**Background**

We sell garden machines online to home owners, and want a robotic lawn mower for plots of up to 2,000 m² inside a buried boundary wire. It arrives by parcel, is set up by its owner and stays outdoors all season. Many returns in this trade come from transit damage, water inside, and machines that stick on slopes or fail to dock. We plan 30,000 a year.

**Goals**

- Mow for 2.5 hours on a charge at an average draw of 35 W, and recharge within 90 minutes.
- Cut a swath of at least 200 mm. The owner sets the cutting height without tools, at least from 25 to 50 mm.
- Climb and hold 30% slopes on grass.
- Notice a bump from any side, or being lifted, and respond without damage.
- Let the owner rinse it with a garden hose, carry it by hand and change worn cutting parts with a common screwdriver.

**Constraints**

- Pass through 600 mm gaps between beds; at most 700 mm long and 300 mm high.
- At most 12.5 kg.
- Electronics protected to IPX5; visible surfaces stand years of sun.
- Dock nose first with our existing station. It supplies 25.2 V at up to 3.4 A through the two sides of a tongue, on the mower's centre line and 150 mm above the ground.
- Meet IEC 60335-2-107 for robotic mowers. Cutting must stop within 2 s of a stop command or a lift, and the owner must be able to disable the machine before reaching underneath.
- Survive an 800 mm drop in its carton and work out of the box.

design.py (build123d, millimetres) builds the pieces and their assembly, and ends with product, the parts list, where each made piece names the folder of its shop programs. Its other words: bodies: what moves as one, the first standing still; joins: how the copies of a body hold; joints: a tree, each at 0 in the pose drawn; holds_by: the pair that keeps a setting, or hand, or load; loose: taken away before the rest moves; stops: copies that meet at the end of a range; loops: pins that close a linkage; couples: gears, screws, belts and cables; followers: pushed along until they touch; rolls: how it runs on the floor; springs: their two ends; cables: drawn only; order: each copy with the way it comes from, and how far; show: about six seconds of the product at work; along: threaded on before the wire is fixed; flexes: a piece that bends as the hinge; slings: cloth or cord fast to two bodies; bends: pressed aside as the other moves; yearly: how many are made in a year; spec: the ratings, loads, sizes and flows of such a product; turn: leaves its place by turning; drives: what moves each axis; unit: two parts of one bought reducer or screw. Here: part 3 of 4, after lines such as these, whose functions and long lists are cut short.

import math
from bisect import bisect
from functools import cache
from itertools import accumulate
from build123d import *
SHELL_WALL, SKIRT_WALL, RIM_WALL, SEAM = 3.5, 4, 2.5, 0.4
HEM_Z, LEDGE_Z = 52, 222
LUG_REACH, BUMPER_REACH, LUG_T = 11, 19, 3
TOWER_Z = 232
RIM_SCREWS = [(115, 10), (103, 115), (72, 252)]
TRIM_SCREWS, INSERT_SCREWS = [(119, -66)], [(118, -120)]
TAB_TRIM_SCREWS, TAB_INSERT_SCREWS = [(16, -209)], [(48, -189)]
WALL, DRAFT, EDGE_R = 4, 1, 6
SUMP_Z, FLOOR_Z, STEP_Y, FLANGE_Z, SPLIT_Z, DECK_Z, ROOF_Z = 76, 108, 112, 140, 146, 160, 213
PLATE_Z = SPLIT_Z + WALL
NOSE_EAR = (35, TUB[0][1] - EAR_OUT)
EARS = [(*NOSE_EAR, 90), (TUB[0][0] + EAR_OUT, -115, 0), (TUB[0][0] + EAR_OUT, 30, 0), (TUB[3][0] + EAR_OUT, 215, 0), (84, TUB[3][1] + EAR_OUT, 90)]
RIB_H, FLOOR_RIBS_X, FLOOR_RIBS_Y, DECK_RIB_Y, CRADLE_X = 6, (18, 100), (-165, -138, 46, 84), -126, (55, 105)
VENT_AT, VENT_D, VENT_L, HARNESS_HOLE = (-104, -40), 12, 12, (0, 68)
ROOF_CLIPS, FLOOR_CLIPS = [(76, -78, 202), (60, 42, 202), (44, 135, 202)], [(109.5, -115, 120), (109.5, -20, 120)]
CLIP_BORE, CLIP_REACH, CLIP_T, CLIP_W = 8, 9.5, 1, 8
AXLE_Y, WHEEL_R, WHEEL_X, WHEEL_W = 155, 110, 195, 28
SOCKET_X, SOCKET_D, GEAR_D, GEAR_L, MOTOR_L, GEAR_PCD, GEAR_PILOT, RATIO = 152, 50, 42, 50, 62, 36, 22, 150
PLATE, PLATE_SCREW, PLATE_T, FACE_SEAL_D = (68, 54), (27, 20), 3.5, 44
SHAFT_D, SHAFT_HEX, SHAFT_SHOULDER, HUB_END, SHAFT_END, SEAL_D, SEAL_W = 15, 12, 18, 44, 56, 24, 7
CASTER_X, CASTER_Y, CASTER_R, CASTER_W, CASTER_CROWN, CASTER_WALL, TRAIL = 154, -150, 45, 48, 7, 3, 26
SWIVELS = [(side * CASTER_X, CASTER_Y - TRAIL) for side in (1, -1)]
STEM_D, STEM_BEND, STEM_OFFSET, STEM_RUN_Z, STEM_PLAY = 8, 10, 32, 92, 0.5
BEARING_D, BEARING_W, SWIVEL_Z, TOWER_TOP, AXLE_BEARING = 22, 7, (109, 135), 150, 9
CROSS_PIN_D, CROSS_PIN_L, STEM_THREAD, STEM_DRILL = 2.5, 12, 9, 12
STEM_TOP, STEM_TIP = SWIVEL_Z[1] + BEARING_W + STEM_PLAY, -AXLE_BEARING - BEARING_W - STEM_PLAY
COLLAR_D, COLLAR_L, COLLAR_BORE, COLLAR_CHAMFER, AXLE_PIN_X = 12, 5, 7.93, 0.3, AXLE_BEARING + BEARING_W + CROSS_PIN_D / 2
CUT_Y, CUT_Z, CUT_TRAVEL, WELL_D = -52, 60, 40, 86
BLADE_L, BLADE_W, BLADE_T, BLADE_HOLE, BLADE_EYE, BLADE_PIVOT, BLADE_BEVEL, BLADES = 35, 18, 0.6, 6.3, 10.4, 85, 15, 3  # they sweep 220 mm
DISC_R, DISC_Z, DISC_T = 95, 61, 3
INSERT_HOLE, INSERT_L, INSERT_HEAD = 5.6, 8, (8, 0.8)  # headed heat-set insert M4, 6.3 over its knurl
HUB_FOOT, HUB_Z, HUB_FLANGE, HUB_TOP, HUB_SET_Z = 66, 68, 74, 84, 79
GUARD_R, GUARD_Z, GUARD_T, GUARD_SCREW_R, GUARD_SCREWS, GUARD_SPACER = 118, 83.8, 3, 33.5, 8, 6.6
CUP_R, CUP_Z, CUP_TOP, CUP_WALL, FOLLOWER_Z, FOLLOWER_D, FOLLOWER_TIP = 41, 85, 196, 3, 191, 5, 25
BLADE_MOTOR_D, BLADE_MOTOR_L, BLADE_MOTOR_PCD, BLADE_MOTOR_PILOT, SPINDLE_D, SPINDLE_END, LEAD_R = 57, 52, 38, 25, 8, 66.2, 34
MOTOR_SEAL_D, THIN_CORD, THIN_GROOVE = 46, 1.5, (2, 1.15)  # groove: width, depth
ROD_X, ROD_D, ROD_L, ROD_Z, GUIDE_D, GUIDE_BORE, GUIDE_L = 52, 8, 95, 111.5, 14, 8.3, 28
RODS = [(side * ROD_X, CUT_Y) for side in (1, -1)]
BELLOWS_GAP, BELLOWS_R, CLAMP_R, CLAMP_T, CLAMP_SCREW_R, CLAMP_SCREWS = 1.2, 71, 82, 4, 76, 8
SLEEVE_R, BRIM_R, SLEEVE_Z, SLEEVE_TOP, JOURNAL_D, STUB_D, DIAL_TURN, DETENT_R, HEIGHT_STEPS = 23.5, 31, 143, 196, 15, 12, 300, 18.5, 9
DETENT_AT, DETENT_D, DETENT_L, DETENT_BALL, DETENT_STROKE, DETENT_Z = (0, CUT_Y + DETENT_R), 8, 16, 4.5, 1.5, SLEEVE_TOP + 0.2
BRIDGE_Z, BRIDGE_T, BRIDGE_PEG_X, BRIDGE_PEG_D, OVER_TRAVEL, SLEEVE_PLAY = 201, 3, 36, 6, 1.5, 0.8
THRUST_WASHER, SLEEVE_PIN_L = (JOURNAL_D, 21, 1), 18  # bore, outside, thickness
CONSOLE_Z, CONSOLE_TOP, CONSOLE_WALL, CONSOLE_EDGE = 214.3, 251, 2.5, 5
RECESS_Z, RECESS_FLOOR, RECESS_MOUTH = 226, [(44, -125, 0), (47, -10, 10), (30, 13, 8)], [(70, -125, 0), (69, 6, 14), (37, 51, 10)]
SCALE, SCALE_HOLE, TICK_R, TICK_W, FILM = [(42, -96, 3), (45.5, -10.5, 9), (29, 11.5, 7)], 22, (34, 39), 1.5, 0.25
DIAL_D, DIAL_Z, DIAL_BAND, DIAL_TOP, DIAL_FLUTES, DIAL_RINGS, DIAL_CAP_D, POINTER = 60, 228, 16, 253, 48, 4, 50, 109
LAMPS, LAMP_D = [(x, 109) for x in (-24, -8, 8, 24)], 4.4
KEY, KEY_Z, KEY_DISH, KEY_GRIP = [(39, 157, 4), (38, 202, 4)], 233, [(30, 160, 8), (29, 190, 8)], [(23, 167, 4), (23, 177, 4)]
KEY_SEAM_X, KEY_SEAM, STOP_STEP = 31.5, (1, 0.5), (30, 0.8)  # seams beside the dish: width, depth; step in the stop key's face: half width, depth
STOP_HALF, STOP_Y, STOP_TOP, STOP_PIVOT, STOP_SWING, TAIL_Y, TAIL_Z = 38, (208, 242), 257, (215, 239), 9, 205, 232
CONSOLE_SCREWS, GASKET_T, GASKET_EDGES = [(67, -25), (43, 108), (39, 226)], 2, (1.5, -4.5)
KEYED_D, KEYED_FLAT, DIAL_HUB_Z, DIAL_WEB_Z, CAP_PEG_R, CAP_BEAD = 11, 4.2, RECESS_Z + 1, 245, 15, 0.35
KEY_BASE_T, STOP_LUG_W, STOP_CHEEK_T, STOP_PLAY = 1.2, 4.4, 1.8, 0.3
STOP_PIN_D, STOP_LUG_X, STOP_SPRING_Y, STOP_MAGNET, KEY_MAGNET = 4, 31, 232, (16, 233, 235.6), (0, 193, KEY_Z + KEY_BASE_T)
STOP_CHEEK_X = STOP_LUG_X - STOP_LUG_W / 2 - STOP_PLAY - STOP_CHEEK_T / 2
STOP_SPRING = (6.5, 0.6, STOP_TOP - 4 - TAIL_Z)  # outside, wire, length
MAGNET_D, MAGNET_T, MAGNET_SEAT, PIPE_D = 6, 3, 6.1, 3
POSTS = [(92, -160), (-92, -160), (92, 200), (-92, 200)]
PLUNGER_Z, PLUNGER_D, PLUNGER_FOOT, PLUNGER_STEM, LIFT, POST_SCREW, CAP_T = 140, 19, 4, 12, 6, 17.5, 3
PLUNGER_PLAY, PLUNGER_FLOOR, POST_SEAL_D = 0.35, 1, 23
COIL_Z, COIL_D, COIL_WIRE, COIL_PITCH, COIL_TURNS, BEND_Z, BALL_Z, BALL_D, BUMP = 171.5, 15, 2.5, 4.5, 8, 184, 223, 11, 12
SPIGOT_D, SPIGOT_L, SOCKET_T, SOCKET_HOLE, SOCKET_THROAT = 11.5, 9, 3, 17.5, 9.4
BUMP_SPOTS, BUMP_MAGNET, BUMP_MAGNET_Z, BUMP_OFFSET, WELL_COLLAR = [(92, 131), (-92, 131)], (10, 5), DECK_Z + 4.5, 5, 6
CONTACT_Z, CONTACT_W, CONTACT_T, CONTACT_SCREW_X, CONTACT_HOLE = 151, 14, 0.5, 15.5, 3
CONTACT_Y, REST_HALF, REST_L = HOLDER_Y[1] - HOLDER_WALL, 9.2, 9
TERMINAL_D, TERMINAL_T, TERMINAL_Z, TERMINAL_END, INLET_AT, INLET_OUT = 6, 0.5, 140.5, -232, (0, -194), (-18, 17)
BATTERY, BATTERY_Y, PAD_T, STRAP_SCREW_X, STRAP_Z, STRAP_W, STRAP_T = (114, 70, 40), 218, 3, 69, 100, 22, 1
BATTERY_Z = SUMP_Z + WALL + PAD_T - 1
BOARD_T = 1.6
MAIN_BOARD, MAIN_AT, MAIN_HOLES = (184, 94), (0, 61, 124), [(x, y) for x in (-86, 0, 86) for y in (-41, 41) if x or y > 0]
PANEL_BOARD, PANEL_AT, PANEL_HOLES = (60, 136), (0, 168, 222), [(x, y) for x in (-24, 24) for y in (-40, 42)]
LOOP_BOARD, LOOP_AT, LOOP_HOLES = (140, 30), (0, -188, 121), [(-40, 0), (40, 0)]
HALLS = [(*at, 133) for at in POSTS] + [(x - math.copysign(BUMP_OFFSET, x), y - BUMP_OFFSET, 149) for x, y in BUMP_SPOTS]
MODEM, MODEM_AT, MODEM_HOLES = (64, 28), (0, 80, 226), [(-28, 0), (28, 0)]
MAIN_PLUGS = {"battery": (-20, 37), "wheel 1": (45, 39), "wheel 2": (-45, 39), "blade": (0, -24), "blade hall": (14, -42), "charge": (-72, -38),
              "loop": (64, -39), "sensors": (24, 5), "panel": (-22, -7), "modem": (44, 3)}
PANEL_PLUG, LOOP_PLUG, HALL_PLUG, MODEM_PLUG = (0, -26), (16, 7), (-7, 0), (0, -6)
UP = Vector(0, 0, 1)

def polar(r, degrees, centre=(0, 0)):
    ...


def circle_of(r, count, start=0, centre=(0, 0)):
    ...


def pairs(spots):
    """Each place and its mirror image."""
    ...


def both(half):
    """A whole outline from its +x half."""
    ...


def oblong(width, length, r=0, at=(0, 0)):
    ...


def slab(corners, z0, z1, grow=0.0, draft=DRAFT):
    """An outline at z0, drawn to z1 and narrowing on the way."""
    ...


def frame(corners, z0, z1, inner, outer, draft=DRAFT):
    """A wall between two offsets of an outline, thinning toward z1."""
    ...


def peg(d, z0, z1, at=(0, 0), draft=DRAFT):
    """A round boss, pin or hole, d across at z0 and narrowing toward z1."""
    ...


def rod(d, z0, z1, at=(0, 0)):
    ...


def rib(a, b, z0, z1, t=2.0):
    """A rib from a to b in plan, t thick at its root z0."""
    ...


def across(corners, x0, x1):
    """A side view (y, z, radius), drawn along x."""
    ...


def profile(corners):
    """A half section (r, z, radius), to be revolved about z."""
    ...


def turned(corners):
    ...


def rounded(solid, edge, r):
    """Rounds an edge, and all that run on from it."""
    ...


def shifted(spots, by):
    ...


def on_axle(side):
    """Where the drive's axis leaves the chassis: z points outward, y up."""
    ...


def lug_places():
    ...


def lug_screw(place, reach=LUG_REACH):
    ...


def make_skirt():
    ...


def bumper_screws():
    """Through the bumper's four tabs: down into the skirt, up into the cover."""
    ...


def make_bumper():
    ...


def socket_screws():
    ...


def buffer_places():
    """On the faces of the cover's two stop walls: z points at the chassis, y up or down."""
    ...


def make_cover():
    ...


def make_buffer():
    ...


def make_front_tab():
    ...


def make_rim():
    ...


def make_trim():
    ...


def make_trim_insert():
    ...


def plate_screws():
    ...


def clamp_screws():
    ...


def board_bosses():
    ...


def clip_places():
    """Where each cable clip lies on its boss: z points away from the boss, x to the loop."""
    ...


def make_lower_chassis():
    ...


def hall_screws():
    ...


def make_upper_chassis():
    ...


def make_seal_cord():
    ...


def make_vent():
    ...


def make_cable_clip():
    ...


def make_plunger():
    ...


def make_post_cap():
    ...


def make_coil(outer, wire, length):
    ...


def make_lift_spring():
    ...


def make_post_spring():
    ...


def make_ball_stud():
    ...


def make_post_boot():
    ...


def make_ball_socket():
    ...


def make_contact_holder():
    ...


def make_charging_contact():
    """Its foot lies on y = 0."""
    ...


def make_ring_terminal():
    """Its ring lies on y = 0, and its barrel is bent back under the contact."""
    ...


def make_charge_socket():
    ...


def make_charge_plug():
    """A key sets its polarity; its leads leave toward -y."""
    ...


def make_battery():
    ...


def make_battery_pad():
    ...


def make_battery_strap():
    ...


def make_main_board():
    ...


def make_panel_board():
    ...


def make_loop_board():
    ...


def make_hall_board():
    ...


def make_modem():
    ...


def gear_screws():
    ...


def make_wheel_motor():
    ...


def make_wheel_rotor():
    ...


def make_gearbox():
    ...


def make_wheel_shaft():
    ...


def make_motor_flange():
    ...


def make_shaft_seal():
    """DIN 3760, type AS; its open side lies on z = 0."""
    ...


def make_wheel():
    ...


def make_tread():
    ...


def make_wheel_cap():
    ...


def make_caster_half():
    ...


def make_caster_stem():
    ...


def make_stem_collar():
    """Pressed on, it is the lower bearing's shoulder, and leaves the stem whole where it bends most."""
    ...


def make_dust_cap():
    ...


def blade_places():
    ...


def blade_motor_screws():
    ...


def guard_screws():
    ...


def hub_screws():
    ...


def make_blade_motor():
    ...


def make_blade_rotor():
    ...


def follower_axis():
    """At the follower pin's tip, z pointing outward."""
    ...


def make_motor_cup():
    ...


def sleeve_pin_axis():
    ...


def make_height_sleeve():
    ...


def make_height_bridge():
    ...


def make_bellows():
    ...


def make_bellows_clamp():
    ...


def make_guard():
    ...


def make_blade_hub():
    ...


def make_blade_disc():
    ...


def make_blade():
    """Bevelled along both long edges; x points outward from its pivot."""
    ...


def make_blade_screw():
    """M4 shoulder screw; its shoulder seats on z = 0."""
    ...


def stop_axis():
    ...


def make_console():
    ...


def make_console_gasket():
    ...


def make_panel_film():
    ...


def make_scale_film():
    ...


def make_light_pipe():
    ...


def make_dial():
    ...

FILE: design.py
def make_dial_cap():
    """Its bead snaps into the dial, and a peg sets its pointer."""
    r, foot = DIAL_CAP_D / 2, DIAL_WEB_Z + 2.5
    with BuildPart() as cap:
        revolve(profile([(r - 1.8, foot), (r - 0.2, foot), (r + CAP_BEAD, foot + 1.1), (r - 0.08, foot + 1.9), (r - 0.1, DIAL_TOP - 2.4), (10, DIAL_TOP, 90), (0, DIAL_TOP),
                         (0, DIAL_TOP - 1.8), (9.9, DIAL_TOP - 1.8, 88), (r - 1.9, DIAL_TOP - 4)]), Axis.Z)
        add(peg(2.6, DIAL_TOP - 2, DIAL_WEB_Z + 0.5, polar(CAP_PEG_R, POINTER + 180)))
        add(Rot(Z=POINTER) * Pos(r - 5, 0, DIAL_TOP - 2.35) * Rot(Y=7) * slab(oblong(24, 7, 3.4), 0, 4, draft=-10), mode=Mode.SUBTRACT)
    return cap.part


def key_body(inside=0.0):
    """The safety key, dished round its grip."""
    top = CONSOLE_TOP + 0.5
    body = slab(both(KEY), top - inside, KEY_Z + KEY_BASE_T, -inside, -0.8 if inside else 0.8)
    dish = slab(both(KEY_DISH), top + 1, top - 7 - inside, 1.1 * inside - 0.6, 25).cut(slab(both(KEY_GRIP), top - 8 - inside, top + 1, 0.6 - inside, 6))
    return body.cut(dish)


def key_seams():
    top, middle = CONSOLE_TOP + 0.5, (KEY[0][1] + KEY[1][1]) / 2
    return [slab(oblong(KEY_SEAM[0], 60, 0, (x, middle)), top, top - KEY_SEAM[1], draft=20) for x in (-KEY_SEAM_X, KEY_SEAM_X)]


def make_safety_key():
    x, y, z = KEY_MAGNET
    with BuildPart() as key:
        add(key_body().cut(key_body(2)))
        add(peg(MAGNET_D + 3, z, CONSOLE_TOP, (x, y), -0.8).cut(magnet_seat(x, y, z, CONSOLE_TOP)) & key_body(1))
        add(key_seams(), mode=Mode.SUBTRACT)
    return key.part


def make_key_base():
    """Welded under the safety key, it shuts the magnet in, out of the wet; a tongue sets it in the key's mouth."""
    top = KEY_Z + KEY_BASE_T
    with BuildPart() as base:
        add(slab(both(KEY), top, KEY_Z, -0.25))
        add(frame(both(KEY), top, top + 1.5, -3.1, -1.85, 3))
    return base.part


def magnet_seat(x, y, z, top):
    return peg(MAGNET_SEAT, z + MAGNET_T, z, (x, y), -DRAFT).fuse(peg(MAGNET_D - 1.5, z, top, (x, y), 0.8))


def stop_edge():
    """The key's lower edge from the side: its toe rests on the console, and its heel meets it at the end of the swing."""
    (y, z), reach, swing = STOP_PIVOT, STOP_Y[1] - STOP_PIVOT[0], math.radians(STOP_SWING)
    heel = z - (z - TAIL_Z - reach * math.sin(swing)) / math.cos(swing)
    return [(STOP_Y[0] - 20, TAIL_Z), (y - 1, TAIL_Z), (STOP_Y[1], heel), (STOP_Y[1] + 20, heel + 4)]


def stop_body(inside=0.0):
    front, back = STOP_Y
    side = [(front - 5, 220, 0), (back + 5, 220, 0), (back + 5, STOP_TOP - 2.5 - inside, 0), ((front + back) / 2, STOP_TOP + 0.7 - inside, 70), (front - 5, STOP_TOP - 3.5 - inside, 0)]
    body = slab(oblong(2 * STOP_HALF, back - front, 5, (0, (front + back) / 2)), TAIL_Z - 1, STOP_TOP + 3, -inside, 1.5) & across(side, -50, 50)
    return rounded(body, body.edges().filter_by(Axis.X).filter_by(lambda e: e.center().Z > STOP_PIVOT[1]).sort_by(Axis.Y)[0], 3.5 - inside)


def under_stop(rise=0.0):
    edge = [(y, z + rise) for y, z in stop_edge()]
    return across(edge + [(edge[-1][0], 200), (edge[0][0], 200)], -70, 70)


def make_stop_key():
    with BuildPart() as key:
        add(stop_body().cut(stop_body(2.2)))
        bosses = [peg(MAGNET_D + 3, z, STOP_TOP, (x, y), -0.8).cut(magnet_seat(x, y, z, STOP_TOP)) for x, y, z in pairs([STOP_MAGNET])]
        seat = peg(10.6, STOP_TOP - 7, STOP_TOP, (0, STOP_SPRING_Y), -1).cut(peg(7.6, STOP_TOP - 7, STOP_TOP - 4, (0, STOP_SPRING_Y), 3))
        # two cheeks bear on the pin inside the console's lugs, and keep the key between them
        cheeks = [rib((x, STOP_Y[0]), (x, STOP_PIVOT[0] + 6), STOP_TOP, TAIL_Z, STOP_CHEEK_T + 0.44) for x in (-STOP_CHEEK_X, STOP_CHEEK_X)]
        add(Compound([*bosses, seat, *cheeks]) & stop_body(1))
        add(slab(oblong(2 * STOP_STEP[0], 4, 1, (0, STOP_Y[0] + STOP_STEP[1] - 1.6)), CONSOLE_TOP - 5, STOP_TOP + 1, draft=-1.5), mode=Mode.SUBTRACT)
        add([under_stop(), stop_axis() * rod(STOP_PIN_D + 0.25, -50, 50)], mode=Mode.SUBTRACT)
    return key.part


def make_stop_spring():
    return make_coil(*STOP_SPRING)


# ================================================================ standard parts
def recess(top, d):
    """The six-lobe recess of a screw."""
    return slab([(*at, 0) for at in circle_of(0.45 * d, 6)], top, top - 0.45 * d, draft=0)


@cache
def make_screw(d, length, head, height, point):
    """Pan head; the shank points to -z."""
    with BuildPart() as screw:
        revolve(profile([(0, -length), (d / 2 - 0.5 * point ** 0.9, -length), (d / 2, point - length), (d / 2, 0), (head / 2, 0), (head / 2, height, 0.42 * height), (0, height)]), Axis.Z)
        add(recess(height, d), mode=Mode.SUBTRACT)
    return screw.part


def make_tapping_screw(length):
    return make_screw(3.9, length, 7.4, 3.2, 3.1)


def make_small_screw(length):
    return make_screw(2.9, length, 5.5, 2.4, 2.3)


def make_pan_screw(length):
    return make_screw(4, length, 8, 3.1, 0.5)


def make_cap_screw(length):
    with BuildPart() as screw:
        revolve(profile([(0, -length), (1.6, -length), (2, 0.5 - length), (2, 0), (3.5, 0), (3.5, 4, 0.4), (0, 4)]), Axis.Z)
        add(recess(4, 4), mode=Mode.SUBTRACT)
    return screw.part


def make_set_screw():
    with BuildPart() as screw:
        revolve(profile([(0, -6), (1.55, -6), (2, -5.5), (2, 0), (0, 0)]), Axis.Z)
        add(recess(0, 2.6), mode=Mode.SUBTRACT)
    return screw.part


def make_ring(bore, outside, width):
    """A washer, a spacer, or a ring of a bearing."""
    return make_coil(outside, (outside - bore) / 2, width)


def make_insert():
    """Its head bears on z = 0."""
    body, head, high = INSERT_HOLE / 2 + 0.04, INSERT_HEAD[0] / 2, INSERT_HEAD[1]  # the knurl, which melts 0.35 into the hole's wall, is drawn plain
    with BuildPart() as insert:
        revolve(profile([(2, -INSERT_L), (body - 0.1, -INSERT_L), (body, 1 - INSERT_L), (body, 0), (head, 0), (head, high), (2, high)]), Axis.Z)
    return insert.part


def make_lock_nut():
    with BuildPart() as nut:
        with BuildSketch():
            RegularPolygon(6.5, 6, major_radius=False)
        extrude(amount=6.8)
        add(peg(12.2, 6.8, 9.2, draft=20))
        Hole(4)
    return nut.part


def make_thin_nut():
    with BuildPart() as nut:
        with BuildSketch():
            RegularPolygon(9, 6, major_radius=False)
        extrude(amount=6)
        add(turned([(0, 0), (9, 0), (10.5, 1.2), (10.5, 4.8), (9, 6), (0, 6)]), mode=Mode.INTERSECT)
        Hole(VENT_D / 2)
    return nut.part


def make_dowel(d, length):
    with BuildPart() as dowel:
        Cylinder(d / 2, length, align=(Align.CENTER, Align.CENTER, Align.MIN))
        chamfer(dowel.edges().filter_by(GeomType.CIRCLE), 0.1 * min(d, length))
    return dowel.part


def make_o_ring(bore, cord):
    with BuildPart() as o_ring:
        Torus((bore + cord) / 2, cord / 2)
    return o_ring.part


def make_cross_pin(length):
    with BuildPart() as pin:
        Cylinder(CROSS_PIN_D / 2, length)
        chamfer(pin.edges().filter_by(GeomType.CIRCLE), 0.25)
        Hole(CROSS_PIN_D / 2 - 0.5)
        with Locations((CROSS_PIN_D / 2, 0, 0)):
            Box(CROSS_PIN_D, 0.3, length, mode=Mode.SUBTRACT)
    return pin.part


def make_detent_body():
    """Ball plunger M8 x 16; its nose lies on z = 0 and its ball stands out toward +z."""
    r, room = DETENT_D / 2, DETENT_BALL / 2 + 0.05
    with BuildPart() as body:
        revolve(profile([(0, -DETENT_L), (r - 0.6, -DETENT_L), (r, 0.6 - DETENT_L), (r, -0.6), (r - 0.6, 0), (2.22, 0), (2.22, -0.27), (room, -0.27), (room, -9.9), (0, -9.9)]), Axis.Z)
        with Locations((0, 0, -DETENT_L)):
            Box(2 * DETENT_D, 1.2, 3, mode=Mode.SUBTRACT)
    return body.part


def make_detent_ball():
    with BuildPart() as ball:
        with Locations((0, 0, DETENT_STROKE - DETENT_BALL / 2)):
            Sphere(DETENT_BALL / 2)
    return ball.part


# ================================================================ places
def downward(spots, z=None):
    """Screws driven from above."""
    return [Pos(*spot) if z is None else Pos(*spot[:2], z) for spot in spots]


def upward(spots, z=None):
    """Screws driven from below."""
    return [place * Rot(X=180) for place in downward(spots, z)]


TWO, THREE, FOUR = (1, 2), (1, 2, 3), (1, 2, 3, 4)
SIDES = dict(zip(TWO, (1, -1)))
AXLES = [on_axle(side) for side in SIDES.values()]
CASTERS = [Pos(x, CASTER_Y, CASTER_R) * Rot(Y=90) for x, _ in SWIVELS]
SWIVEL_SEATS = [Pos(*at, z) for at in SWIVELS for z in SWIVEL_Z]
AXLE_SEATS = [place * Pos(Z=z) for place in CASTERS for z in (AXLE_BEARING, -AXLE_BEARING - BEARING_W)]
STEM_ENDS = [end for at, axle in zip(SWIVELS, CASTERS) for end in (Pos(*at, STEM_TOP), axle * Pos(Z=STEM_TIP) * Rot(X=180))]
CROSS_PINS = [Pos(x + AXLE_PIN_X, CASTER_Y, CASTER_R) for x, _ in SWIVELS]
CONTACT_SCREWS = [Pos(side * CONTACT_SCREW_X, CONTACT_Y - CONTACT_T, CONTACT_Z - CONTACT_HOLE) for side in (1, -1)]
SPINDLE = Pos(0, CUT_Y)
DETENT, DETENT_IN = Pos(*DETENT_AT, DETENT_Z) * Rot(X=180), 0.08
BALLS = [(x, y, BALL_Z) for x, y in POSTS]

if __name__ == "__main__":
    inner_ring, outer_ring = make_ring(STEM_D, 12.5, BEARING_W), make_ring(12.5, BEARING_D, BEARING_W)
    screw, small_screw, board_screw, magnet = make_tapping_screw(13), make_small_screw(9.5), make_small_screw(8), make_dowel(MAGNET_D, MAGNET_T)
    wheel, tread, caster_half, stem, flange = make_wheel(), make_tread(), make_caster_half(), make_caster_stem(), make_motor_flange()
    wheel_motor, wheel_rotor, gearbox, wheel_shaft, wheel_cap = make_wheel_motor(), make_wheel_rotor(), make_gearbox(), make_wheel_shaft(), make_wheel_cap()
    plunger, post_cap, stud, boot, socket = make_plunger(), make_post_cap(), make_ball_stud(), make_post_boot(), make_ball_socket()
    lift_spring, post_spring, hall_board, contact, blade = make_lift_spring(), make_post_spring(), make_hall_board(), make_charging_contact(), make_blade()
    shaft_seal, face_seal, wheel_washer, nut, dust_cap = make_shaft_seal(), make_o_ring(FACE_SEAL_D, 2), make_ring(8.4, 16, 1.6), make_lock_nut(), make_dust_cap()
    cross_pin, stem_washer, guide_rod, insert, pipe = make_cross_pin(CROSS_PIN_L), make_ring(4.3, 12, 1), make_dowel(ROD_D, ROD_L), make_insert(), make_light_pipe()
    cap_screw, blade_screw, sealing_washer, bump_magnet = make_cap_screw(10), make_blade_screw(), make_ring(4, 7, 1), make_dowel(*BUMP_MAGNET)
    thin_nut, vent_seal, post_seal, clip = make_thin_nut(), make_o_ring(VENT_D, THIN_CORD), make_o_ring(POST_SEAL_D, THIN_CORD), make_cable_clip()
    collar, terminal, buffer = make_stem_collar(), make_ring_terminal(), make_buffer()
    assembly = Compound(children=[
        Location() * make_lower_chassis(),  # Lower chassis-1
        Location() * make_upper_chassis(),  # Upper chassis-1
        Location() * make_seal_cord(),  # Seal cord-1
        *[place * screw for place in downward(pairs(EARS[1:]), PLATE_Z)],  # Chassis screw
        Pos(*VENT_AT, DECK_Z) * make_vent(),  # Vent-1
        Pos(*VENT_AT, DECK_Z + THIN_GROOVE[1] / 2) * vent_seal,  # Vent O-ring-1
        Pos(*VENT_AT, DECK_Z - WALL) * Rot(Z=90) * Rot(X=180) * thin_nut,  # Vent nut-1
        Pos(*INLET_AT, DECK_Z) * make_charge_socket(),  # Charge socket-1
        Pos(*INLET_AT, DECK_Z + THIN_GROOVE[1] / 2) * vent_seal,  # Socket O-ring-1
        Pos(*INLET_AT, DECK_Z - WALL) * Rot(X=180) * thin_nut,  # Socket nut-1
        Pos(*INLET_AT, DECK_Z) * make_charge_plug(),  # Charge plug-1
        Location() * make_contact_holder(),  # Contact holder-1
        *[place * make_tapping_screw(16) for place in downward(pairs([NOSE_EAR]), PLATE_Z + LUG_T)],  # Nose screw
        *[Pos(0, CONTACT_Y, CONTACT_Z) * Rot(Y=turn) * contact for turn in (0, 180)],  # Charging contact
        *[place * terminal for place in CONTACT_SCREWS],  # Ring terminal
        *[place * Pos(Y=-TERMINAL_T) * Rot(X=90) * board_screw for place in CONTACT_SCREWS],  # Contact screw
        *[place * clip for place in clip_places()],  # Cable clip
        *[place * Pos(Z=2 * CLIP_T) * board_screw for place in clip_places()],  # Clip screw

        *[axle * wheel_motor for axle in AXLES],  # Wheel motor
        *[axle * wheel_rotor for axle in AXLES],  # Wheel rotor
        *[axle * gearbox for axle in AXLES],  # Gearbox
        *[axle * wheel_shaft for axle in AXLES],  # Wheel shaft
        *[axle * flange for axle in AXLES],  # Motor flange
        *[axle * Pos(*at, PLATE_T) * sealing_washer for axle in AXLES for at in gear_screws()],  # Sealing washer
        *[axle * Pos(*at, PLATE_T + 1) * cap_screw for axle in AXLES for at in gear_screws()],  # Gearbox screw
        *[axle * Pos(*at, PLATE_T) * screw for axle in AXLES for at in plate_screws()],  # Flange screw
        *[axle * Pos(Z=0.78) * face_seal for axle in AXLES],  # Flange O-ring
        *[axle * Pos(Z=PLATE_T) * shaft_seal for axle in AXLES],  # Shaft seal
        *[axle * wheel for axle in AXLES],  # Wheel
        *[axle * tread for axle in AXLES],  # Tread
        *[axle * Pos(Z=HUB_END) * wheel_washer for axle in AXLES],  # Wheel washer
        *[axle * Pos(Z=HUB_END + 1.6) * nut for axle in AXLES],  # Wheel nut
        *[axle * wheel_cap for axle in AXLES],  # Wheel cap

        *[Pos(*at) * stem for at in SWIVELS],  # Caster stem
        *[Pos(*at, SWIVEL_Z[0] - COLLAR_L) * collar for at in SWIVELS],  # Stem collar
        *[seat * outer_ring for seat in SWIVEL_SEATS],  # Swivel bearing outer
        *[seat * inner_ring for seat in SWIVEL_SEATS],  # Swivel bearing inner
        *[Pos(*at, SWIVEL_Z[0] + BEARING_W) * make_ring(8.2, 12, SWIVEL_Z[1] - SWIVEL_Z[0] - BEARING_W) for at in SWIVELS],  # Swivel spacer
        *[place * Rot(X=turn) * caster_half for place in CASTERS for turn in (0, 180)],  # Caster half
        *[seat * outer_ring for seat in AXLE_SEATS],  # Caster bearing outer
        *[seat * inner_ring for seat in AXLE_SEATS],  # Caster bearing inner
        *[place * cross_pin for place in CROSS_PINS],  # Cross pin
        *[end * stem_washer for end in STEM_ENDS],  # Stem washer
        *[end * Pos(Z=1) * make_pan_screw(8) for end in STEM_ENDS],  # Stem screw
        *[Pos(*at, TOWER_TOP) * dust_cap for at in SWIVELS],  # Dust cap

        *[Pos(*at, ROD_Z) * guide_rod for at in RODS],  # Guide rod
        SPINDLE * make_motor_cup(),  # Motor cup-1
        SPINDLE * follower_axis() * make_dowel(FOLLOWER_D, 24),  # Follower pin-1
        SPINDLE * Pos(Z=CUP_Z + CUP_WALL - THIN_GROOVE[1] / 2) * make_o_ring(MOTOR_SEAL_D, THIN_CORD),  # Motor O-ring-1
        SPINDLE * make_blade_motor(),  # Blade motor-1
        SPINDLE * make_blade_rotor(),  # Blade rotor-1
        *[SPINDLE * place * make_pan_screw(10) for place in upward(blade_motor_screws(), CUP_Z)],  # Motor screw
        SPINDLE * make_bellows(),  # Bellows-1
        SPINDLE * make_bellows_clamp(),  # Bellows clamp-1
        *[SPINDLE * place * screw for place in upward(clamp_screws(), FLOOR_Z - CLAMP_T)],  # Clamp screw
        SPINDLE * make_guard(),  # Guard-1
        *[SPINDLE * place * screw for place in upward(guard_screws(), GUARD_Z - GUARD_T)],  # Guard screw
        SPINDLE * make_blade_hub(),  # Blade hub-1
        SPINDLE * Pos(SPINDLE_D / 2 + 5.5, 0, HUB_SET_Z) * Rot(Y=90) * make_set_screw(),  # Set screw-1
        SPINDLE * Pos(Z=HUB_FOOT - 1) * stem_washer,  # Spindle washer-1
        SPINDLE * Pos(Z=HUB_FOOT - 1) * Rot(X=180) * make_pan_screw(10),  # Spindle screw-1
        SPINDLE * make_blade_disc(),  # Blade disc-1
        *[SPINDLE * place * make_pan_screw(8) for place in upward(hub_screws(), HUB_Z - DISC_T)],  # Disc screw
        *[SPINDLE * place * Pos(Z=DISC_Z + INSERT_L) * insert for place in blade_places()],  # Blade insert
        *[SPINDLE * place * Pos(Z=CUT_Z) * blade for place in blade_places()],  # Blade
        *[SPINDLE * place * Pos(Z=DISC_Z) * Rot(X=180) * blade_screw for place in blade_places()],  # Blade screw
        SPINDLE * make_height_sleeve(),  # Height sleeve-1
        SPINDLE * make_height_bridge(),  # Height bridge-1
        SPINDLE * Pos(Z=BRIDGE_Z + BRIDGE_T) * make_ring(*THRUST_WASHER),  # Thrust washer-1
        SPINDLE * sleeve_pin_axis() * make_cross_pin(SLEEVE_PIN_L),  # Sleeve pin-1
        SPINDLE * Pos(Z=CONSOLE_Z + 1.3) * make_o_ring(STUB_D, 2),  # Dial O-ring-1
        DETENT * make_detent_body(),  # Detent-1
        DETENT * Pos(Z=-DETENT_IN) * make_detent_ball(),  # Detent ball-1
        SPINDLE * make_dial(),  # Dial-1
        SPINDLE * Pos(Z=DIAL_WEB_Z + 2.5) * screw,  # Dial screw-1
        SPINDLE * make_dial_cap(),  # Dial cap-1

        Location() * make_console(),  # Console-1
        Pos(Z=ROOF_Z) * make_console_gasket(),  # Console gasket-1
        *[place * screw for place in upward(pairs(CONSOLE_SCREWS), ROOF_Z - WALL)],  # Console screw
        Pos(Z=CONSOLE_TOP - FILM) * make_panel_film(),  # Panel film-1
        Pos(Z=RECESS_Z) * make_scale_film(),  # Scale film-1
        *[Pos(*at, CONSOLE_TOP - FILM) * pipe for at in LAMPS],  # Light pipe
        Location() * make_safety_key(),  # Safety key-1
        Location() * make_key_base(),  # Key base-1
        Pos(*KEY_MAGNET) * magnet,  # Key magnet-1
        Location() * make_stop_key(),  # Stop key-1
        *[Pos(*at) * magnet for at in pairs([STOP_MAGNET])],  # Stop magnet
        stop_axis() * Pos(Z=-37.5) * make_dowel(STOP_PIN_D, 75),  # Stop pin-1
        Pos(0, STOP_SPRING_Y, TAIL_Z) * make_stop_spring(),  # Stop spring-1

        Pos(0, BATTERY_Y, SUMP_Z + WALL) * make_battery_pad(),  # Battery pad-1
        Pos(0, BATTERY_Y, BATTERY_Z) * make_battery(),  # Battery-1
        Pos(0, BATTERY_Y) * make_battery_strap(),  # Battery strap-1
        *[place * screw for place in downward(pairs([(STRAP_SCREW_X, BATTERY_Y)]), STRAP_Z + STRAP_T)],  # Strap screw
        Pos(*MAIN_AT) * make_main_board(),  # Main board-1
        Pos(*LOOP_AT) * make_loop_board(),  # Loop board-1
        *[Pos(x, y, z + BOARD_T) * board_screw for x, y, z in board_bosses()],  # Board screw
        Pos(*PANEL_AT) * make_panel_board(),  # Panel board-1
        Pos(*MODEM_AT) * make_modem(),  # Modem-1
        *[place * board_screw for holes, at in ((PANEL_HOLES, PANEL_AT), (MODEM_HOLES, MODEM_AT)) for place in upward(shifted(holes, at), at[2])],  # Panel screw
        *[Pos(x, y, z) * Rot(Z=180 * (x < 0)) * hall_board for x, y, z in HALLS],  # Hall board
        *[place * board_screw for place in upward(hall_screws())],  # Hall screw

        *[Pos(*at) * plunger for at in POSTS],  # Plunger
        *[Pos(*at, PLUNGER_Z + PLUNGER_FLOOR) * magnet for at in POSTS],  # Plunger magnet
        *[Pos(*at, PLUNGER_Z + PLUNGER_FOOT) * lift_spring for at in POSTS],  # Lift spring
        *[Pos(*at, DECK_Z - THIN_GROOVE[1] / 2) * post_seal for at in POSTS],  # Post O-ring
        *[Pos(*at) * post_cap for at in POSTS],  # Post cap
        *[place * small_screw for place in downward(socket_screws(), DECK_Z + CAP_T)],  # Post screw
        *[Pos(*at, COIL_Z) * post_spring for at in POSTS],  # Post spring
        *[Pos(*at) * stud for at in POSTS],  # Ball stud
        *[Pos(*at) * boot for at in POSTS],  # Post boot

        Location() * make_skirt(),  # Skirt-1
        Location() * make_bumper(),  # Bumper-1
        Location() * make_cover(),  # Cover-1
        *[Pos(*at, BUMP_MAGNET_Z) * bump_magnet for at in BUMP_SPOTS],  # Collision magnet
        *[place * buffer for place in buffer_places()],  # Buffer
        Location() * make_rim(),  # Rim-1
        Location() * make_trim(),  # Trim-1
        Location() * make_trim_insert(),  # Trim insert-1
        Location() * make_front_tab(),  # Front tab-1

        *[Pos(x, y, z + LUG_T) * screw for x, y, z in bumper_screws()[:2]],  # Bumper screw
        *[place * screw for place in upward([lug_screw(at) - UP * LUG_T for at in lug_places()] + bumper_screws()[2:])],  # Cover screw
        *[place * screw for place in upward(pairs(RIM_SCREWS + TRIM_SCREWS + INSERT_SCREWS), TOWER_Z - 2.5)],  # Rim screw
        *[place * small_screw for place in upward(pairs(TAB_TRIM_SCREWS + TAB_INSERT_SCREWS), LEDGE_Z - SHELL_WALL)],  # Tab screw
        *[Pos(*at) * socket for at in POSTS],  # Ball socket
        *[place * small_screw for place in upward(socket_screws(), LEDGE_Z - SHELL_WALL - SOCKET_T)],  # Socket screw
    ])


# ================================================================ product
BLACK, GREY, RED, LIGHT_GREY = "#202022 plastic", "#3f4c4f plastic", "#e8101e plastic", "#6c777a plastic"
ABOVE, BELOW, FRONT, BACK = [0, 0, 1], [0, 0, -1], [0, -1, 0], [0, 1, 0]
GEARMOTOR = "brushless motor 24 V 30 W with Hall sensors and planetary gearbox 42 mm 150:1, 3.5 N m, with latching brake 0.04 N m on the motor"
BLADE_MOTOR = "brushless motor 57 mm 24 V 75 W 3000 rpm with Hall sensors and sealed ball bearings"
BEARING = "ball bearing 608-2RS, 8 x 22 x 7"
CHARGE_CONNECTOR = "sealed connector 2-pole 5 A IP67, keyed, with leads: "
PLUNGER = "ball plunger M8 x 16, slot, steel, 15 to 30 N"


def made(name, material, finish, **more):
    return {name: {"folder": name.lower().replace(" ", "_"), "material": material, "finish": finish, **more}}


def bought(what, *names, **more):
    return {name: {"bought": what, **more} for name in names}


def thread(male, d, pitch, start, end):
    return {"male": male, "d": d, "pitch": pitch, "from": list(start), "to": list(end)}


def of(name, *numbers):
    """Copies of a piece; a pair (k, n) is the k-th group of n."""
    runs_of = [range(k[1] * (k[0] - 1) + 1, k[1] * k[0] + 1) if isinstance(k, tuple) else [k] for k in numbers]
    return [f"{name}-{k}" for run in runs_of for k in run]


def every(name, count):
    return of(name, (1, count))


def put(copies, way=None, travel=60):
    return {"put": [copies] if isinstance(copies, str) else copies, **({"from": way, "travel": travel} if way else {})}


def group(name, steps, way, travel):
    return [{"group": name, "steps": steps}, put("@" + name, way, travel)]


def bearing(name, k):
    return [f"{name} bearing outer-{k}", f"{name} bearing inner-{k}"]


def caster_steps(k):
    a, b, right, left = 2 * k - 1, 2 * k, [1, 0, 0], [-1, 0, 0]
    wheel_steps = [put(f"Caster half-{a}"), put(f"Caster half-{b}", left), put(bearing("Caster", a), right), put(bearing("Caster", b), left)]
    steps = [put(f"Caster stem-{k}"), put(f"Stem collar-{k}", ABOVE), put(f"Cross pin-{k}", BELOW), *group(f"caster wheel {k}", wheel_steps, left, 80),
             put(f"Stem washer-{b}", left), put(f"Stem screw-{b}", left)]
    return [put(bearing("Swivel", a), BELOW), put(f"Swivel spacer-{k}", ABOVE), put(bearing("Swivel", b), ABOVE), *group(f"caster {k}", steps, BELOW, 80),
            put(f"Stem washer-{a}", ABOVE), put(f"Stem screw-{a}", ABOVE), put(f"Dust cap-{k}", ABOVE)]


def drive_steps(k):
    out, inward = [SIDES[k], 0, 0], [-SIDES[k], 0, 0]
    steps = [put([f"{name}-{k}" for name in ("Gearbox", "Wheel motor", "Wheel rotor", "Wheel shaft")]), put(f"Motor flange-{k}", out, 80),
             put(of("Sealing washer", (k, 4)), out), put(of("Gearbox screw", (k, 4)), out), put(f"Shaft seal-{k}", out), put(f"Flange O-ring-{k}", inward, 150)]
    return [*group(f"drive {k}", steps, out, 140), put(of("Flange screw", (k, 4)), out)]


def wheel_steps(k):
    out = [SIDES[k], 0, 0]
    return [*group(f"wheel {k}", [put(f"Wheel-{k}"), {"put": [f"Tread-{k}"], "in_place": "poured"}], out, 60),  # the tread is injected round the wheel
            put(f"Wheel washer-{k}", out), put(f"Wheel nut-{k}", out), put(f"Wheel cap-{k}", out)]


CUTTER_STEPS = [put("Motor cup-1"), put("Motor O-ring-1", ABOVE, 140), put(["Blade motor-1", "Blade rotor-1"], ABOVE, 140), put(every("Motor screw", 4), BELOW), put("Height sleeve-1", ABOVE, 80),
                put("Follower pin-1", FRONT), put("Height bridge-1", ABOVE), put("Thrust washer-1", ABOVE), put("Sleeve pin-1", FRONT),
                put(["Detent-1", "Detent ball-1"], ABOVE), put("Dial O-ring-1", ABOVE)]
DISC_STEPS = [put("Blade disc-1"), put(every("Blade insert", 3), ABOVE), put(every("Blade", 3), BELOW), put(every("Blade screw", 3), BELOW)]
CONSOLE_STEPS = [put("Console-1"), put(["Panel film-1", "Scale film-1"], ABOVE), put(every("Light pipe", 4), ABOVE), put(["Panel board-1", "Modem-1"], BELOW),
                 put(every("Panel screw", 6), BELOW), put("Stop spring-1", ABOVE), *group("stop key", [put("Stop key-1"), put(every("Stop magnet", 2), BELOW)], ABOVE, 40),
                 put("Stop pin-1", [1, 0, 0], 100)]
LID_STEPS = [put("Upper chassis-1"), put(["Vent O-ring-1", "Socket O-ring-1"], ABOVE), put(["Vent-1", "Charge socket-1"], ABOVE), put(["Vent nut-1", "Socket nut-1"], BELOW),
             put("Console gasket-1", ABOVE), *group("console", CONSOLE_STEPS, ABOVE, 40), put(every("Console screw", 6), BELOW, 90),
             put(every("Hall board", 6), BELOW), put(every("Hall screw", 12), BELOW), put(of("Cable clip", *range(3, 9)), BELOW, 90), put(of("Clip screw", *range(3, 9)), BELOW, 90),
             *(put(every(name, count), ABOVE) for name, count in (("Plunger", 4), ("Plunger magnet", 4), ("Lift spring", 4), ("Post O-ring", 4), ("Post cap", 4), ("Post screw", 8))),
             *({**put(f"{name}-{k}", ABOVE, 12), "lead": COIL_PITCH, "at": list(BALLS[k - 1])} for name in ("Post spring", "Ball stud") for k in FOUR),
             put(every("Post boot", 4), ABOVE)]
NOSE_STEPS = [put("Contact holder-1"), *(put(every(name, 2), FRONT) for name in ("Charging contact", "Ring terminal", "Contact screw"))]
COVER_STEPS = [put("Cover-1"), put(every("Collision magnet", 2), ABOVE, 100), put("Buffer-1", BACK), put("Buffer-2", FRONT),
               put("Front tab-1", ABOVE), put("Rim-1", ABOVE), put("Trim insert-1", ABOVE), put("Trim-1", ABOVE), put(every("Rim screw", 10), BELOW, 90),
               put(every("Tab screw", 4), BELOW, 90), put(every("Ball socket", 4), BELOW, 90), put(every("Socket screw", 8), BELOW, 90)]
SHELL_STEPS = [put("Skirt-1"), put("Bumper-1", ABOVE, 80), put(every("Bumper screw", 2), ABOVE), *group("cover", COVER_STEPS, ABOVE, 100), put(every("Cover screw", 8), BELOW, 200)]


def plug(name):
    x, y = MAIN_PLUGS[name]
    return MAIN_AT[0] + x, MAIN_AT[1] + y, MAIN_AT[2] + BOARD_T


def cable(d, finish, *points):
    """Each point is (x, y, z) and a heading, on the chassis unless a body comes first."""
    return {"d": d, "finish": finish + " rubber", "through": [[p[0], list(p[1]), list(p[2])] if len(p) == 3 else ["chassis", list(p[0]), list(p[1])] for p in points]}


def into(name, way, height=16, r=12, along=0):
    """The last bend of a cable, down into its plug on the main board; along: how far from the plug's middle."""
    x, y, z = plug(name)
    x += along
    return [((x - way[0] * r, y - way[1] * r, z + height), way), ((x, y, z + height - r), BELOW), ((x, y, z), BELOW)]


def service_loop(name, way, along=0, reach=36):
    """Slack of a lead from the lid: it runs on past its plug under the roof, turns down and comes back."""
    x, y, z = plug(name)
    x, turn = x + along, y + way[1] * reach
    return [((x, turn, z + 68), way), ((x, turn + way[1] * 20, z + 48), BELOW), ((x, turn, z + 28), [0, -way[1], 0]), *into(name, [0, -way[1], 0], 28, 14, along)]


def in_clip(at, side, way, across=0.0, up=0.0):
    return (side * (at[0] + across), at[1], at[2] + up), way


def wheel_cable(k):
    side, back = SIDES[k], SOCKET_X - GEAR_L - MOTOR_L
    return cable(5, "black", ((side * back, AXLE_Y, WHEEL_R + 16), (-side, 0, 0)), ((side * (back - 17), AXLE_Y - 19, WHEEL_R + 22), (0, -1, 0.4)),
                 *into(f"wheel {k}", (side, 0, 0), 20, 15))


def blade_cable(d, x, name, height):
    y, slot = CUT_Y + LEAD_R, CUP_TOP - GUIDE_L
    return cable(d, "black", ("cutter", (x, y, CUP_Z + CUP_WALL + BLADE_MOTOR_L - 8), ABOVE), ("cutter", (x, y, slot - 7), ABOVE), ("cutter", (x, y + 15, slot + 8), BACK),
                 *into(name, BACK, height, 3 * d, x))


def hall_cable(k):
    """One three-core branch of the sensor loom."""
    (x, y, z), side = HALLS[k - 1], math.copysign(1, HALLS[k - 1][0])
    x, along = x + side * HALL_PLUG[0], 3.4 * side * ((k + 1) // 2 - 0.5)
    if y < 0:
        run = [((x - side * 4, y + 11, z - 10), BACK), ((side * 68, DECK_RIB_Y + 24, FLANGE_Z - 2), (0, 1, 0.6)), ((side * 66, ROOF_CLIPS[0][1] - 12, DECK_Z + 12), ABOVE),
               *(in_clip(at, side, BACK, 0, 2) for at in ROOF_CLIPS[:2]), *service_loop("sensors", BACK, along)]
    else:
        rear = y > AXLE_Y
        run = [((x - side * 12, y, z - 11), (-side, 0, 0)), ((side * (50 + 2 * rear), y + (-22 if rear else 20), DECK_Z + 5), (0, -rear, 2)),
               in_clip(ROOF_CLIPS[2], side, FRONT, 1.8 if rear else -1.8), *service_loop("sensors", FRONT, along, 20)]
    return cable(3.4, "grey", ((x, y, z), BELOW), *run)


def nose_cable(side, finish):
    x, (_, y), (out, up) = side * CONTACT_SCREW_X, INLET_AT, INLET_OUT
    return cable(2.4, finish, ((x, TERMINAL_END, TERMINAL_Z), BACK), ((x, TERMINAL_END + 7.5, TERMINAL_Z + 7.5), ABOVE),
                 ((side * 6, TERMINAL_END + 7.5, DECK_Z + 6), ABOVE), ((side * 2, y + out, DECK_Z + up), BACK))


def charge_cable(side, finish):
    (_, y), x = INLET_AT, side * 1.5
    return cable(2.4, finish, ((x, y, DECK_Z - VENT_L), BELOW), ((x - 10, y + 8, FLANGE_Z - 2), (-1, 1, 0)), ((x - 72, DECK_RIB_Y + 24, FLANGE_Z - 2), (0, 1, 0.6)),
                 ((x - 71, ROOF_CLIPS[0][1] - 11, DECK_Z + 12), ABOVE), *(in_clip(at, -1, BACK, -x, -1.5) for at in ROOF_CLIPS[:2]),
                 ((x - 56, 62, ROOF_Z - 30), BELOW), ((x - 66, 44, DECK_Z - 4), FRONT), *into("charge", FRONT, 24, 12, x))


def console_cable(name, d, at, x, *run):
    """Down through the roof, and round its loop."""
    return cable(d, "grey", (at, BELOW), *run, ((x, HARNESS_HOLE[1], ROOF_Z - 4), BELOW), *service_loop(name, BACK, 0, 44)[1:])


product = {
    "name": "Robotic lawn mower",
    "yearly": 30000,
    "pieces": {
        **made("Skirt", "PP", BLACK), **made("Bumper", "ASA", BLACK), **made("Cover", "ASA", GREY), **made("Rim", "ASA", BLACK),
        **made("Trim", "ASA", RED), **made("Trim insert", "ASA", RED), **made("Front tab", "ASA", RED), **made("Ball socket", "rubber EPDM", "black rubber"),
        **made("Lower chassis", "PP-GF30", BLACK), **made("Upper chassis", "PP-GF30", GREY), **made("Contact holder", "PA6", BLACK),
        **made("Charging contact", "phosphor bronze", "phosphor bronze", flexible=True),
        **made("Motor flange", "PA6-GF30", BLACK), **made("Wheel", "PP", LIGHT_GREY), **made("Tread", "TPE", "black rubber"), **made("Wheel cap", "TPE", "black rubber"),
        **made("Caster stem", "stainless steel 304", "stainless steel"), **made("Caster half", "PA6", BLACK), **made("Dust cap", "TPE", "black rubber"),
        **made("Motor cup", "PA6-GF30", BLACK), **made("Height sleeve", "acetal (POM)", "white plastic"), **made("Bellows", "rubber EPDM", "black rubber"),
        **made("Bellows clamp", "PP-GF30", BLACK), **made("Guard", "PP-GF30", BLACK), **made("Blade hub", "aluminium 6061-T6", "aluminium"),
        **made("Blade disc", "PA6-GF30", BLACK), **made("Blade", "stainless steel 420", "stainless steel"),
        **made("Console", "ASA", GREY), **made("Console gasket", "foam", "black rubber"), **made("Panel film", "PET", BLACK), **made("Scale film", "PET", BLACK),
        **made("Dial", "ASA", BLACK), **made("Dial cap", "ASA", BLACK), **made("Safety key", "ASA", BLACK), **made("Stop key", "ASA", RED),
        **made("Stop spring", "stainless steel 304", "stainless steel"), **made("Lift spring", "stainless steel 304", "stainless steel"),
        **made("Post spring", "spring steel", "zinc steel", flexible=True), **made("Plunger", "acetal (POM)", "white plastic"), **made("Post cap", "PA6-GF30", BLACK),
        **made("Ball stud", "acetal (POM)", "white plastic"), **made("Battery pad", "foam", "black rubber"), **made("Battery strap", "galvanised steel DX51D", "zinc steel"),
        **made("Height bridge", "PA6-GF30", BLACK), **made("Stem collar", "stainless steel 303", "stainless steel"), **made("Key base", "ASA", BLACK),
        **made("Buffer", "rubber EPDM", "black rubber"),
        **made("Main board", "FR4", "green"), **made("Panel board", "FR4", "green"), **made("Loop board", "FR4", "green"), **made("Hall board", "FR4", "green"),

        **bought(GEARMOTOR, "Wheel motor", material="mild steel", finish="zinc steel", grams=360),
        **bought(GEARMOTOR, "Wheel rotor", material="mild steel", finish="steel", grams=80),
        **bought(GEARMOTOR, "Gearbox", material="mild steel", finish="blackened steel", grams=210, threads=[thread(False, 4, 0.7, (*at, 0), (*at, -9)) for at in gear_screws()]),
        **bought(GEARMOTOR, "Wheel shaft", material="steel", finish="steel", grams=170, threads=[thread(True, 8, 1.25, (0, 0, HUB_END), (0, 0, SHAFT_END))]),
        **bought(BLADE_MOTOR, "Blade motor", material="mild steel", finish="zinc steel", grams=440,
                 threads=[thread(False, 4, 0.7, (*at, CUP_Z + CUP_WALL), (*at, CUP_Z + CUP_WALL + 8)) for at in blade_motor_screws()]),
        **bought(BLADE_MOTOR, "Blade rotor", material="steel", finish="steel", grams=140, threads=[thread(False, 4, 0.7, (0, 0, SPINDLE_END), (0, 0, SPINDLE_END + 10))]),
        **bought("lithium-ion pack 6S2P 18650, 21.6 V 4.4 Ah, with protection board and thermistor", "Battery", material="lithium cells", finish="blue plastic", grams=680),
        **bought("GPS and 4G module 5 V 2 W with antennas", "Modem", material="FR4", finish="green", grams=22),
        **bought("EPDM foam cord 4 mm, joined to a ring", "Seal cord", material="foam", finish="black rubber", grams=10),
        **bought("screw-in pressure vent M12 x 1.5 with PTFE membrane", "Vent", material="PA6", finish=BLACK, grams=2,
                 threads=[thread(True, VENT_D, 1.5, (0, 0, 0), (0, 0, -VENT_L))]),
        **bought("bonded seal M4, 7 x 1, nitrile", "Sealing washer", material="stainless steel", finish="zinc steel", grams=0.2),
        # its knurl, 4.2 across, bites into one lug of the console; drawn plain
        **bought("hinge pin 4 x 75, stainless, knurled at one end", "Stop pin", material="stainless steel", finish="stainless steel", grams=7.4),
        **bought(CHARGE_CONNECTOR + "panel socket M12 x 1.5", "Charge socket", material="PA6", finish=BLACK, grams=5, threads=[thread(True, VENT_D, 1.5, (0, 0, 0), (0, 0, -VENT_L))]),
        **bought(CHARGE_CONNECTOR + "angled push-in plug", "Charge plug", material="PA6", finish=BLACK, grams=6),
        **bought("ring terminal M3, bent 90 degrees, tinned, crimped on 0.75 mm2", "Ring terminal", material="copper", finish="zinc steel", grams=0.5),
        **bought("P-clip for cables to 8 mm, nylon, hole 3.2", "Cable clip", material="PA6", finish="white plastic", grams=0.5),
        **bought("shim washer DIN 988 15 x 21 x 1", "Thrust washer", material="stainless steel", finish="stainless steel", grams=1.3),
        **bought("headed heat-set insert M4 x 8, brass, knurl 6.3 for a 5.6 hole", "Blade insert", material="brass", finish="brass", grams=1.3,
                 threads=[thread(False, 4, 0.7, (0, 0, INSERT_HEAD[1]), (0, 0, -INSERT_L))]),
        **bought("slotted spring pin ISO 8752 2.5 x 18, stainless", "Sleeve pin", material="stainless spring steel 301", finish="stainless steel", grams=0.4, flexible=True),
        **bought("rubber bellows 16 x 18 x 50, five folds", "Post boot", material="rubber EPDM", finish="black rubber", grams=5),
        **bought("rotary shaft seal 15 x 24 x 7, type AS, NBR", "Shaft seal", material="rubber NBR", finish="black rubber", grams=4),
        **bought("light pipe 3 x 24", "Light pipe", material="PC", finish="white plastic", grams=0.2),
        **bought("shoulder screw M4 x 6 for mower blades, cross recess PH2, shoulder 6 x 1, locking patch", "Blade screw", material="stainless steel", finish="stainless steel", grams=2.4,
                 threads=[thread(True, 4, 0.7, (0, 0, 0), (0, 0, -6))]),
        **bought("slotted spring pin ISO 8752 2.5 x 12, stainless", "Cross pin", material="stainless spring steel 301", finish="stainless steel", grams=0.3, flexible=True),
        **bought("spacer sleeve 8.2 x 12 x 19, nylon", "Swivel spacer", material="PA6", finish="white plastic", grams=1.3),
        **bought("large washer ISO7093 M4, 12 x 1", "Stem washer", "Spindle washer", material="stainless steel", finish="stainless steel", grams=0.8),
        **bought(PLUNGER, "Detent", material="mild steel", finish="blackened steel", grams=4.6, threads=[thread(True, DETENT_D, 1.25, (0, 0, -DETENT_L), (0, 0, 0))]),
        **bought(PLUNGER, "Detent ball", material="hardened steel", finish="hardened steel", grams=0.4),
        **bought(BEARING, "Swivel bearing outer", "Caster bearing outer", material="hardened steel", finish="hardened steel", grams=8.5),
        **bought(BEARING, "Swivel bearing inner", "Caster bearing inner", material="hardened steel", finish="hardened steel", grams=3.5),
        **bought("TAPPING 3.9x13", *(name + " screw" for name in ("Chassis", "Flange", "Clamp", "Guard", "Dial", "Console", "Strap", "Bumper", "Cover", "Rim"))),
        **bought("TAPPING 3.9x16", "Nose screw"), **bought("TAPPING 2.9x9.5", "Post screw", "Tab screw", "Socket screw"),
        **bought("TAPPING 2.9x8", "Contact screw", "Board screw", "Panel screw", "Hall screw", "Clip screw"),
        **bought("ISO4762 M4x10", "Gearbox screw"), **bought("ISO7045 M4x10", "Motor screw", "Spindle screw"), **bought("ISO7045 M4x8", "Stem screw", "Disc screw"),
        **bought("ISO4026 M4x6", "Set screw"), **bought("ISO7089 M8", "Wheel washer"), **bought("ISO7040 M8", "Wheel nut"),
        **bought("ISO2338 8x95", "Guide rod"), **bought("ISO2338 5x24", "Follower pin"), **bought("ISO4035 M12x1.5", "Vent nut", "Socket nut"),
        **bought("ORING 44x2", "Flange O-ring"), **bought("ORING 12x2", "Dial O-ring"), **bought("ORING 46x1.5", "Motor O-ring"),
        **bought("ORING 12x1.5", "Vent O-ring", "Socket O-ring"), **bought("ORING 23x1.5", "Post O-ring"),
        **bought("MAGNET 6x3", "Key magnet", "Stop magnet", "Plunger magnet"), **bought("MAGNET 10x5", "Collision magnet"),  # north pole down
    },
    "bodies": {
        "chassis": ["Lower chassis-1", "Upper chassis-1"],
        **{f"wheel {k}": [f"{name}-{k}" for name in ("Wheel shaft", "Wheel", "Tread", "Wheel washer", "Wheel nut", "Wheel cap")] for k in TWO},
        **{f"rotor {k}": [f"Wheel rotor-{k}"] for k in TWO},
        **{f"caster {k}": [f"{name}-{k}" for name in ("Caster stem", "Stem collar", "Cross pin", "Swivel spacer")]
           + [c for name in ("Swivel bearing inner", "Caster bearing inner", "Stem washer", "Stem screw") for c in of(name, (k, 2))] for k in TWO},
        **{f"caster wheel {k}": of("Caster half", (k, 2)) + of("Caster bearing outer", (k, 2)) for k in TWO},
        "cutter": ["Motor cup-1", "Follower pin-1", "Blade motor-1", "Motor O-ring-1", "Guard-1", *every("Motor screw", 4), *every("Guard screw", GUARD_SCREWS)],
        "disc": ["Blade rotor-1", "Blade hub-1", "Set screw-1", "Spindle washer-1", "Spindle screw-1", "Blade disc-1", *every("Disc screw", 3), *every("Blade insert", 3), *every("Blade screw", 3)],
        **{f"blade {k}": [f"Blade-{k}"] for k in THREE},
        "dial": ["Height sleeve-1", "Dial-1", "Dial screw-1", "Dial cap-1", "Dial O-ring-1", "Sleeve pin-1"],
        "detent": ["Detent ball-1"],
        "stop key": ["Stop key-1", *every("Stop magnet", 2)],
        "safety key": ["Safety key-1", "Key magnet-1", "Key base-1"],
        "plungers": every("Plunger", 4) + every("Plunger magnet", 4),  # each plunger rises on its own
        **{f"post {k}": [f"Ball stud-{k}", f"Post spring-{k}"] for k in FOUR},
        "shell": ["Skirt-1", "Bumper-1", "Cover-1", "Rim-1", "Trim-1", "Trim insert-1", "Front tab-1", *every("Ball socket", 4), *every("Bumper screw", 2),
                  *every("Cover screw", 8), *every("Rim screw", 10), *every("Tab screw", 4), *every("Socket screw", 8), *every("Collision magnet", 2), *every("Buffer", 2)],
    },
    "joins": [
        *([f"{a}-{k}", f"{b}-{k}", how] for k in TWO for a, b, how in (("Tread", "Wheel", "overmould"), ("Wheel cap", "Wheel", "press"), ("Shaft seal", "Motor flange", "press"))),
        # the moulded seats of the bearings and guide rods run from tight to a push fit; shoulders, pins and washers keep these in, and
        # the lid holds the bridge on the rods
        *([f"{name}-{k}", "Lower chassis-1", "press"] for name, numbers in (("Dust cap", TWO), ("Guide rod", TWO), ("Swivel bearing outer", FOUR)) for k in numbers),
        *([*of("Caster half", (k, 2)), "weld"] for k in TWO),  # ultrasonically
        *([f"Caster bearing outer-{k}", f"Caster half-{k}", "press"] for k in FOUR),
        *([f"{name}-{k}", f"Caster stem-{k}", "press"] for k in TWO for name in ("Cross pin", "Stem collar")),
        *([f"Guide rod-{k}", "Height bridge-1", "press"] for k in TWO), ["Sleeve pin-1", "Height sleeve-1", "press"],
        *([f"Blade insert-{k}", "Blade disc-1", "press"] for k in THREE),  # knurled, and melted in hot
        *([f"{a}-{k}", f"{b}-{k}", "press"] for k in FOUR for a, b in (("Post spring", "Ball stud"), ("Post spring", "Plunger"))),  # screwed on tight, two turns deep
        *([f"Plunger magnet-{k}", f"Plunger-{k}", "press"] for k in FOUR), *([f"{name}-{k}", "Cover-1", "glue"] for k in TWO for name in ("Collision magnet", "Buffer")),
        *([f"Light pipe-{k}", "Console-1", "glue"] for k in FOUR), *([f"Stop magnet-{k}", "Stop key-1", "glue"] for k in TWO),
        ["Key magnet-1", "Safety key-1", "glue"], ["Stop pin-1", "Console-1", "press"], ["Follower pin-1", "Motor cup-1", "glue"], ["Dial cap-1", "Dial-1", "snap"],
        ["Key base-1", "Safety key-1", "weld"], ["Charge plug-1", "Charge socket-1", "press"], ["Panel film-1", "Console-1", "glue"], ["Scale film-1", "Console-1", "glue"],
    ],
    "joints": [
        *({"name": f"wheel {k}", "type": "hinge", "on": "chassis", "moves": f"wheel {k}", "at": [SIDES[k] * SOCKET_X, AXLE_Y, WHEEL_R], "axis": [1, 0, 0]} for k in TWO),
        *({"name": f"rotor {k}", "type": "hinge", "on": "chassis", "moves": f"rotor {k}", "at": [SIDES[k] * (SOCKET_X - GEAR_L), AXLE_Y, WHEEL_R], "axis": [1, 0, 0]} for k in TWO),
        *({"name": f"swivel {k}", "type": "hinge", "on": "chassis", "moves": f"caster {k}", "at": [*SWIVELS[k - 1], SWIVEL_Z[0]], "axis": ABOVE} for k in TWO),
        *({"name": f"caster wheel {k}", "type": "hinge", "on": f"caster {k}", "moves": f"caster wheel {k}", "at": [SIDES[k] * CASTER_X, CASTER_Y, CASTER_R], "axis": [1, 0, 0]} for k in TWO),
        {"name": "height dial", "type": "hinge", "on": "chassis", "moves": "dial", "at": [0, CUT_Y, ROOF_Z], "axis": ABOVE, "range": [0, DIAL_TURN],
         "holds_by": ["Detent ball-1", "Height sleeve-1"]},
        {"name": "detent", "type": "slide", "on": "chassis", "moves": "detent", "at": [*DETENT_AT, SLEEVE_TOP], "axis": ABOVE, "range": [-DETENT_IN, DETENT_STROKE - DETENT_IN]},
        {"name": "cutter", "type": "slide", "on": "chassis", "moves": "cutter", "at": [0, CUT_Y, CUP_TOP], "axis": ABOVE, "range": [-CUT_TRAVEL, 0]},
        {"name": "blade disc", "type": "hinge", "on": "cutter", "moves": "disc", "at": [0, CUT_Y, CUP_Z], "axis": ABOVE},
        *({"name": f"blade {k}", "type": "hinge", "on": "disc", "moves": f"blade {k}", "at": [*polar(BLADE_PIVOT, 360 * (k - 1) / BLADES, (0, CUT_Y)), CUT_Z], "axis": ABOVE} for k in THREE),
        {"name": "stop key", "type": "hinge", "on": "chassis", "moves": "stop key", "at": [0, *STOP_PIVOT], "axis": [-1, 0, 0], "range": [0, STOP_SWING]},
        {"name": "safety key", "type": "slide", "on": "chassis", "moves": "safety key", "at": list(KEY_MAGNET), "axis": ABOVE, "range": [0, 30], "loose": True},
        {"name": "lift", "type": "slide", "on": "chassis", "moves": "plungers", "at": [*POSTS[0], PLUNGER_Z], "axis": ABOVE, "range": [0, LIFT]},
        # the posts bend 8 mm in any direction, the last 2 fore and aft against a buffer; only fore and aft is jointed
        *({"name": f"bump {k}", "type": "hinge", "on": "plungers", "moves": f"post {k}", "at": [*POSTS[k - 1], BEND_Z], "axis": [-1, 0, 0], "range": [-BUMP, BUMP],
           "flexes": f"Post spring-{k}"} for k in FOUR),
        {"name": "shell", "type": "ball", "on": "post 1", "moves": "shell", "at": list(BALLS[0]), "axis": ABOVE, "range": {"tilt": [0, 0], "lean": [-BUMP, BUMP], "turn": [0, 0]}},
    ],
    "loops": [{"between": [f"post {k}", "shell"], "at": list(BALLS[k - 1]), "axis": [1, 0, 0], "type": "ball"} for k in FOUR[1:]],
    "couples": [{"follows": f"rotor {k}", "drive": f"wheel {k}", "ratio": RATIO, "between": [f"Wheel rotor-{k}", f"Wheel shaft-{k}"], "unit": True} for k in TWO],
    "followers": [{"joint": "cutter", "between": ["Follower pin-1", "Height sleeve-1"], "toward": -1}, {"joint": "detent", "between": ["Detent ball-1", "Height sleeve-1"], "toward": -1}],
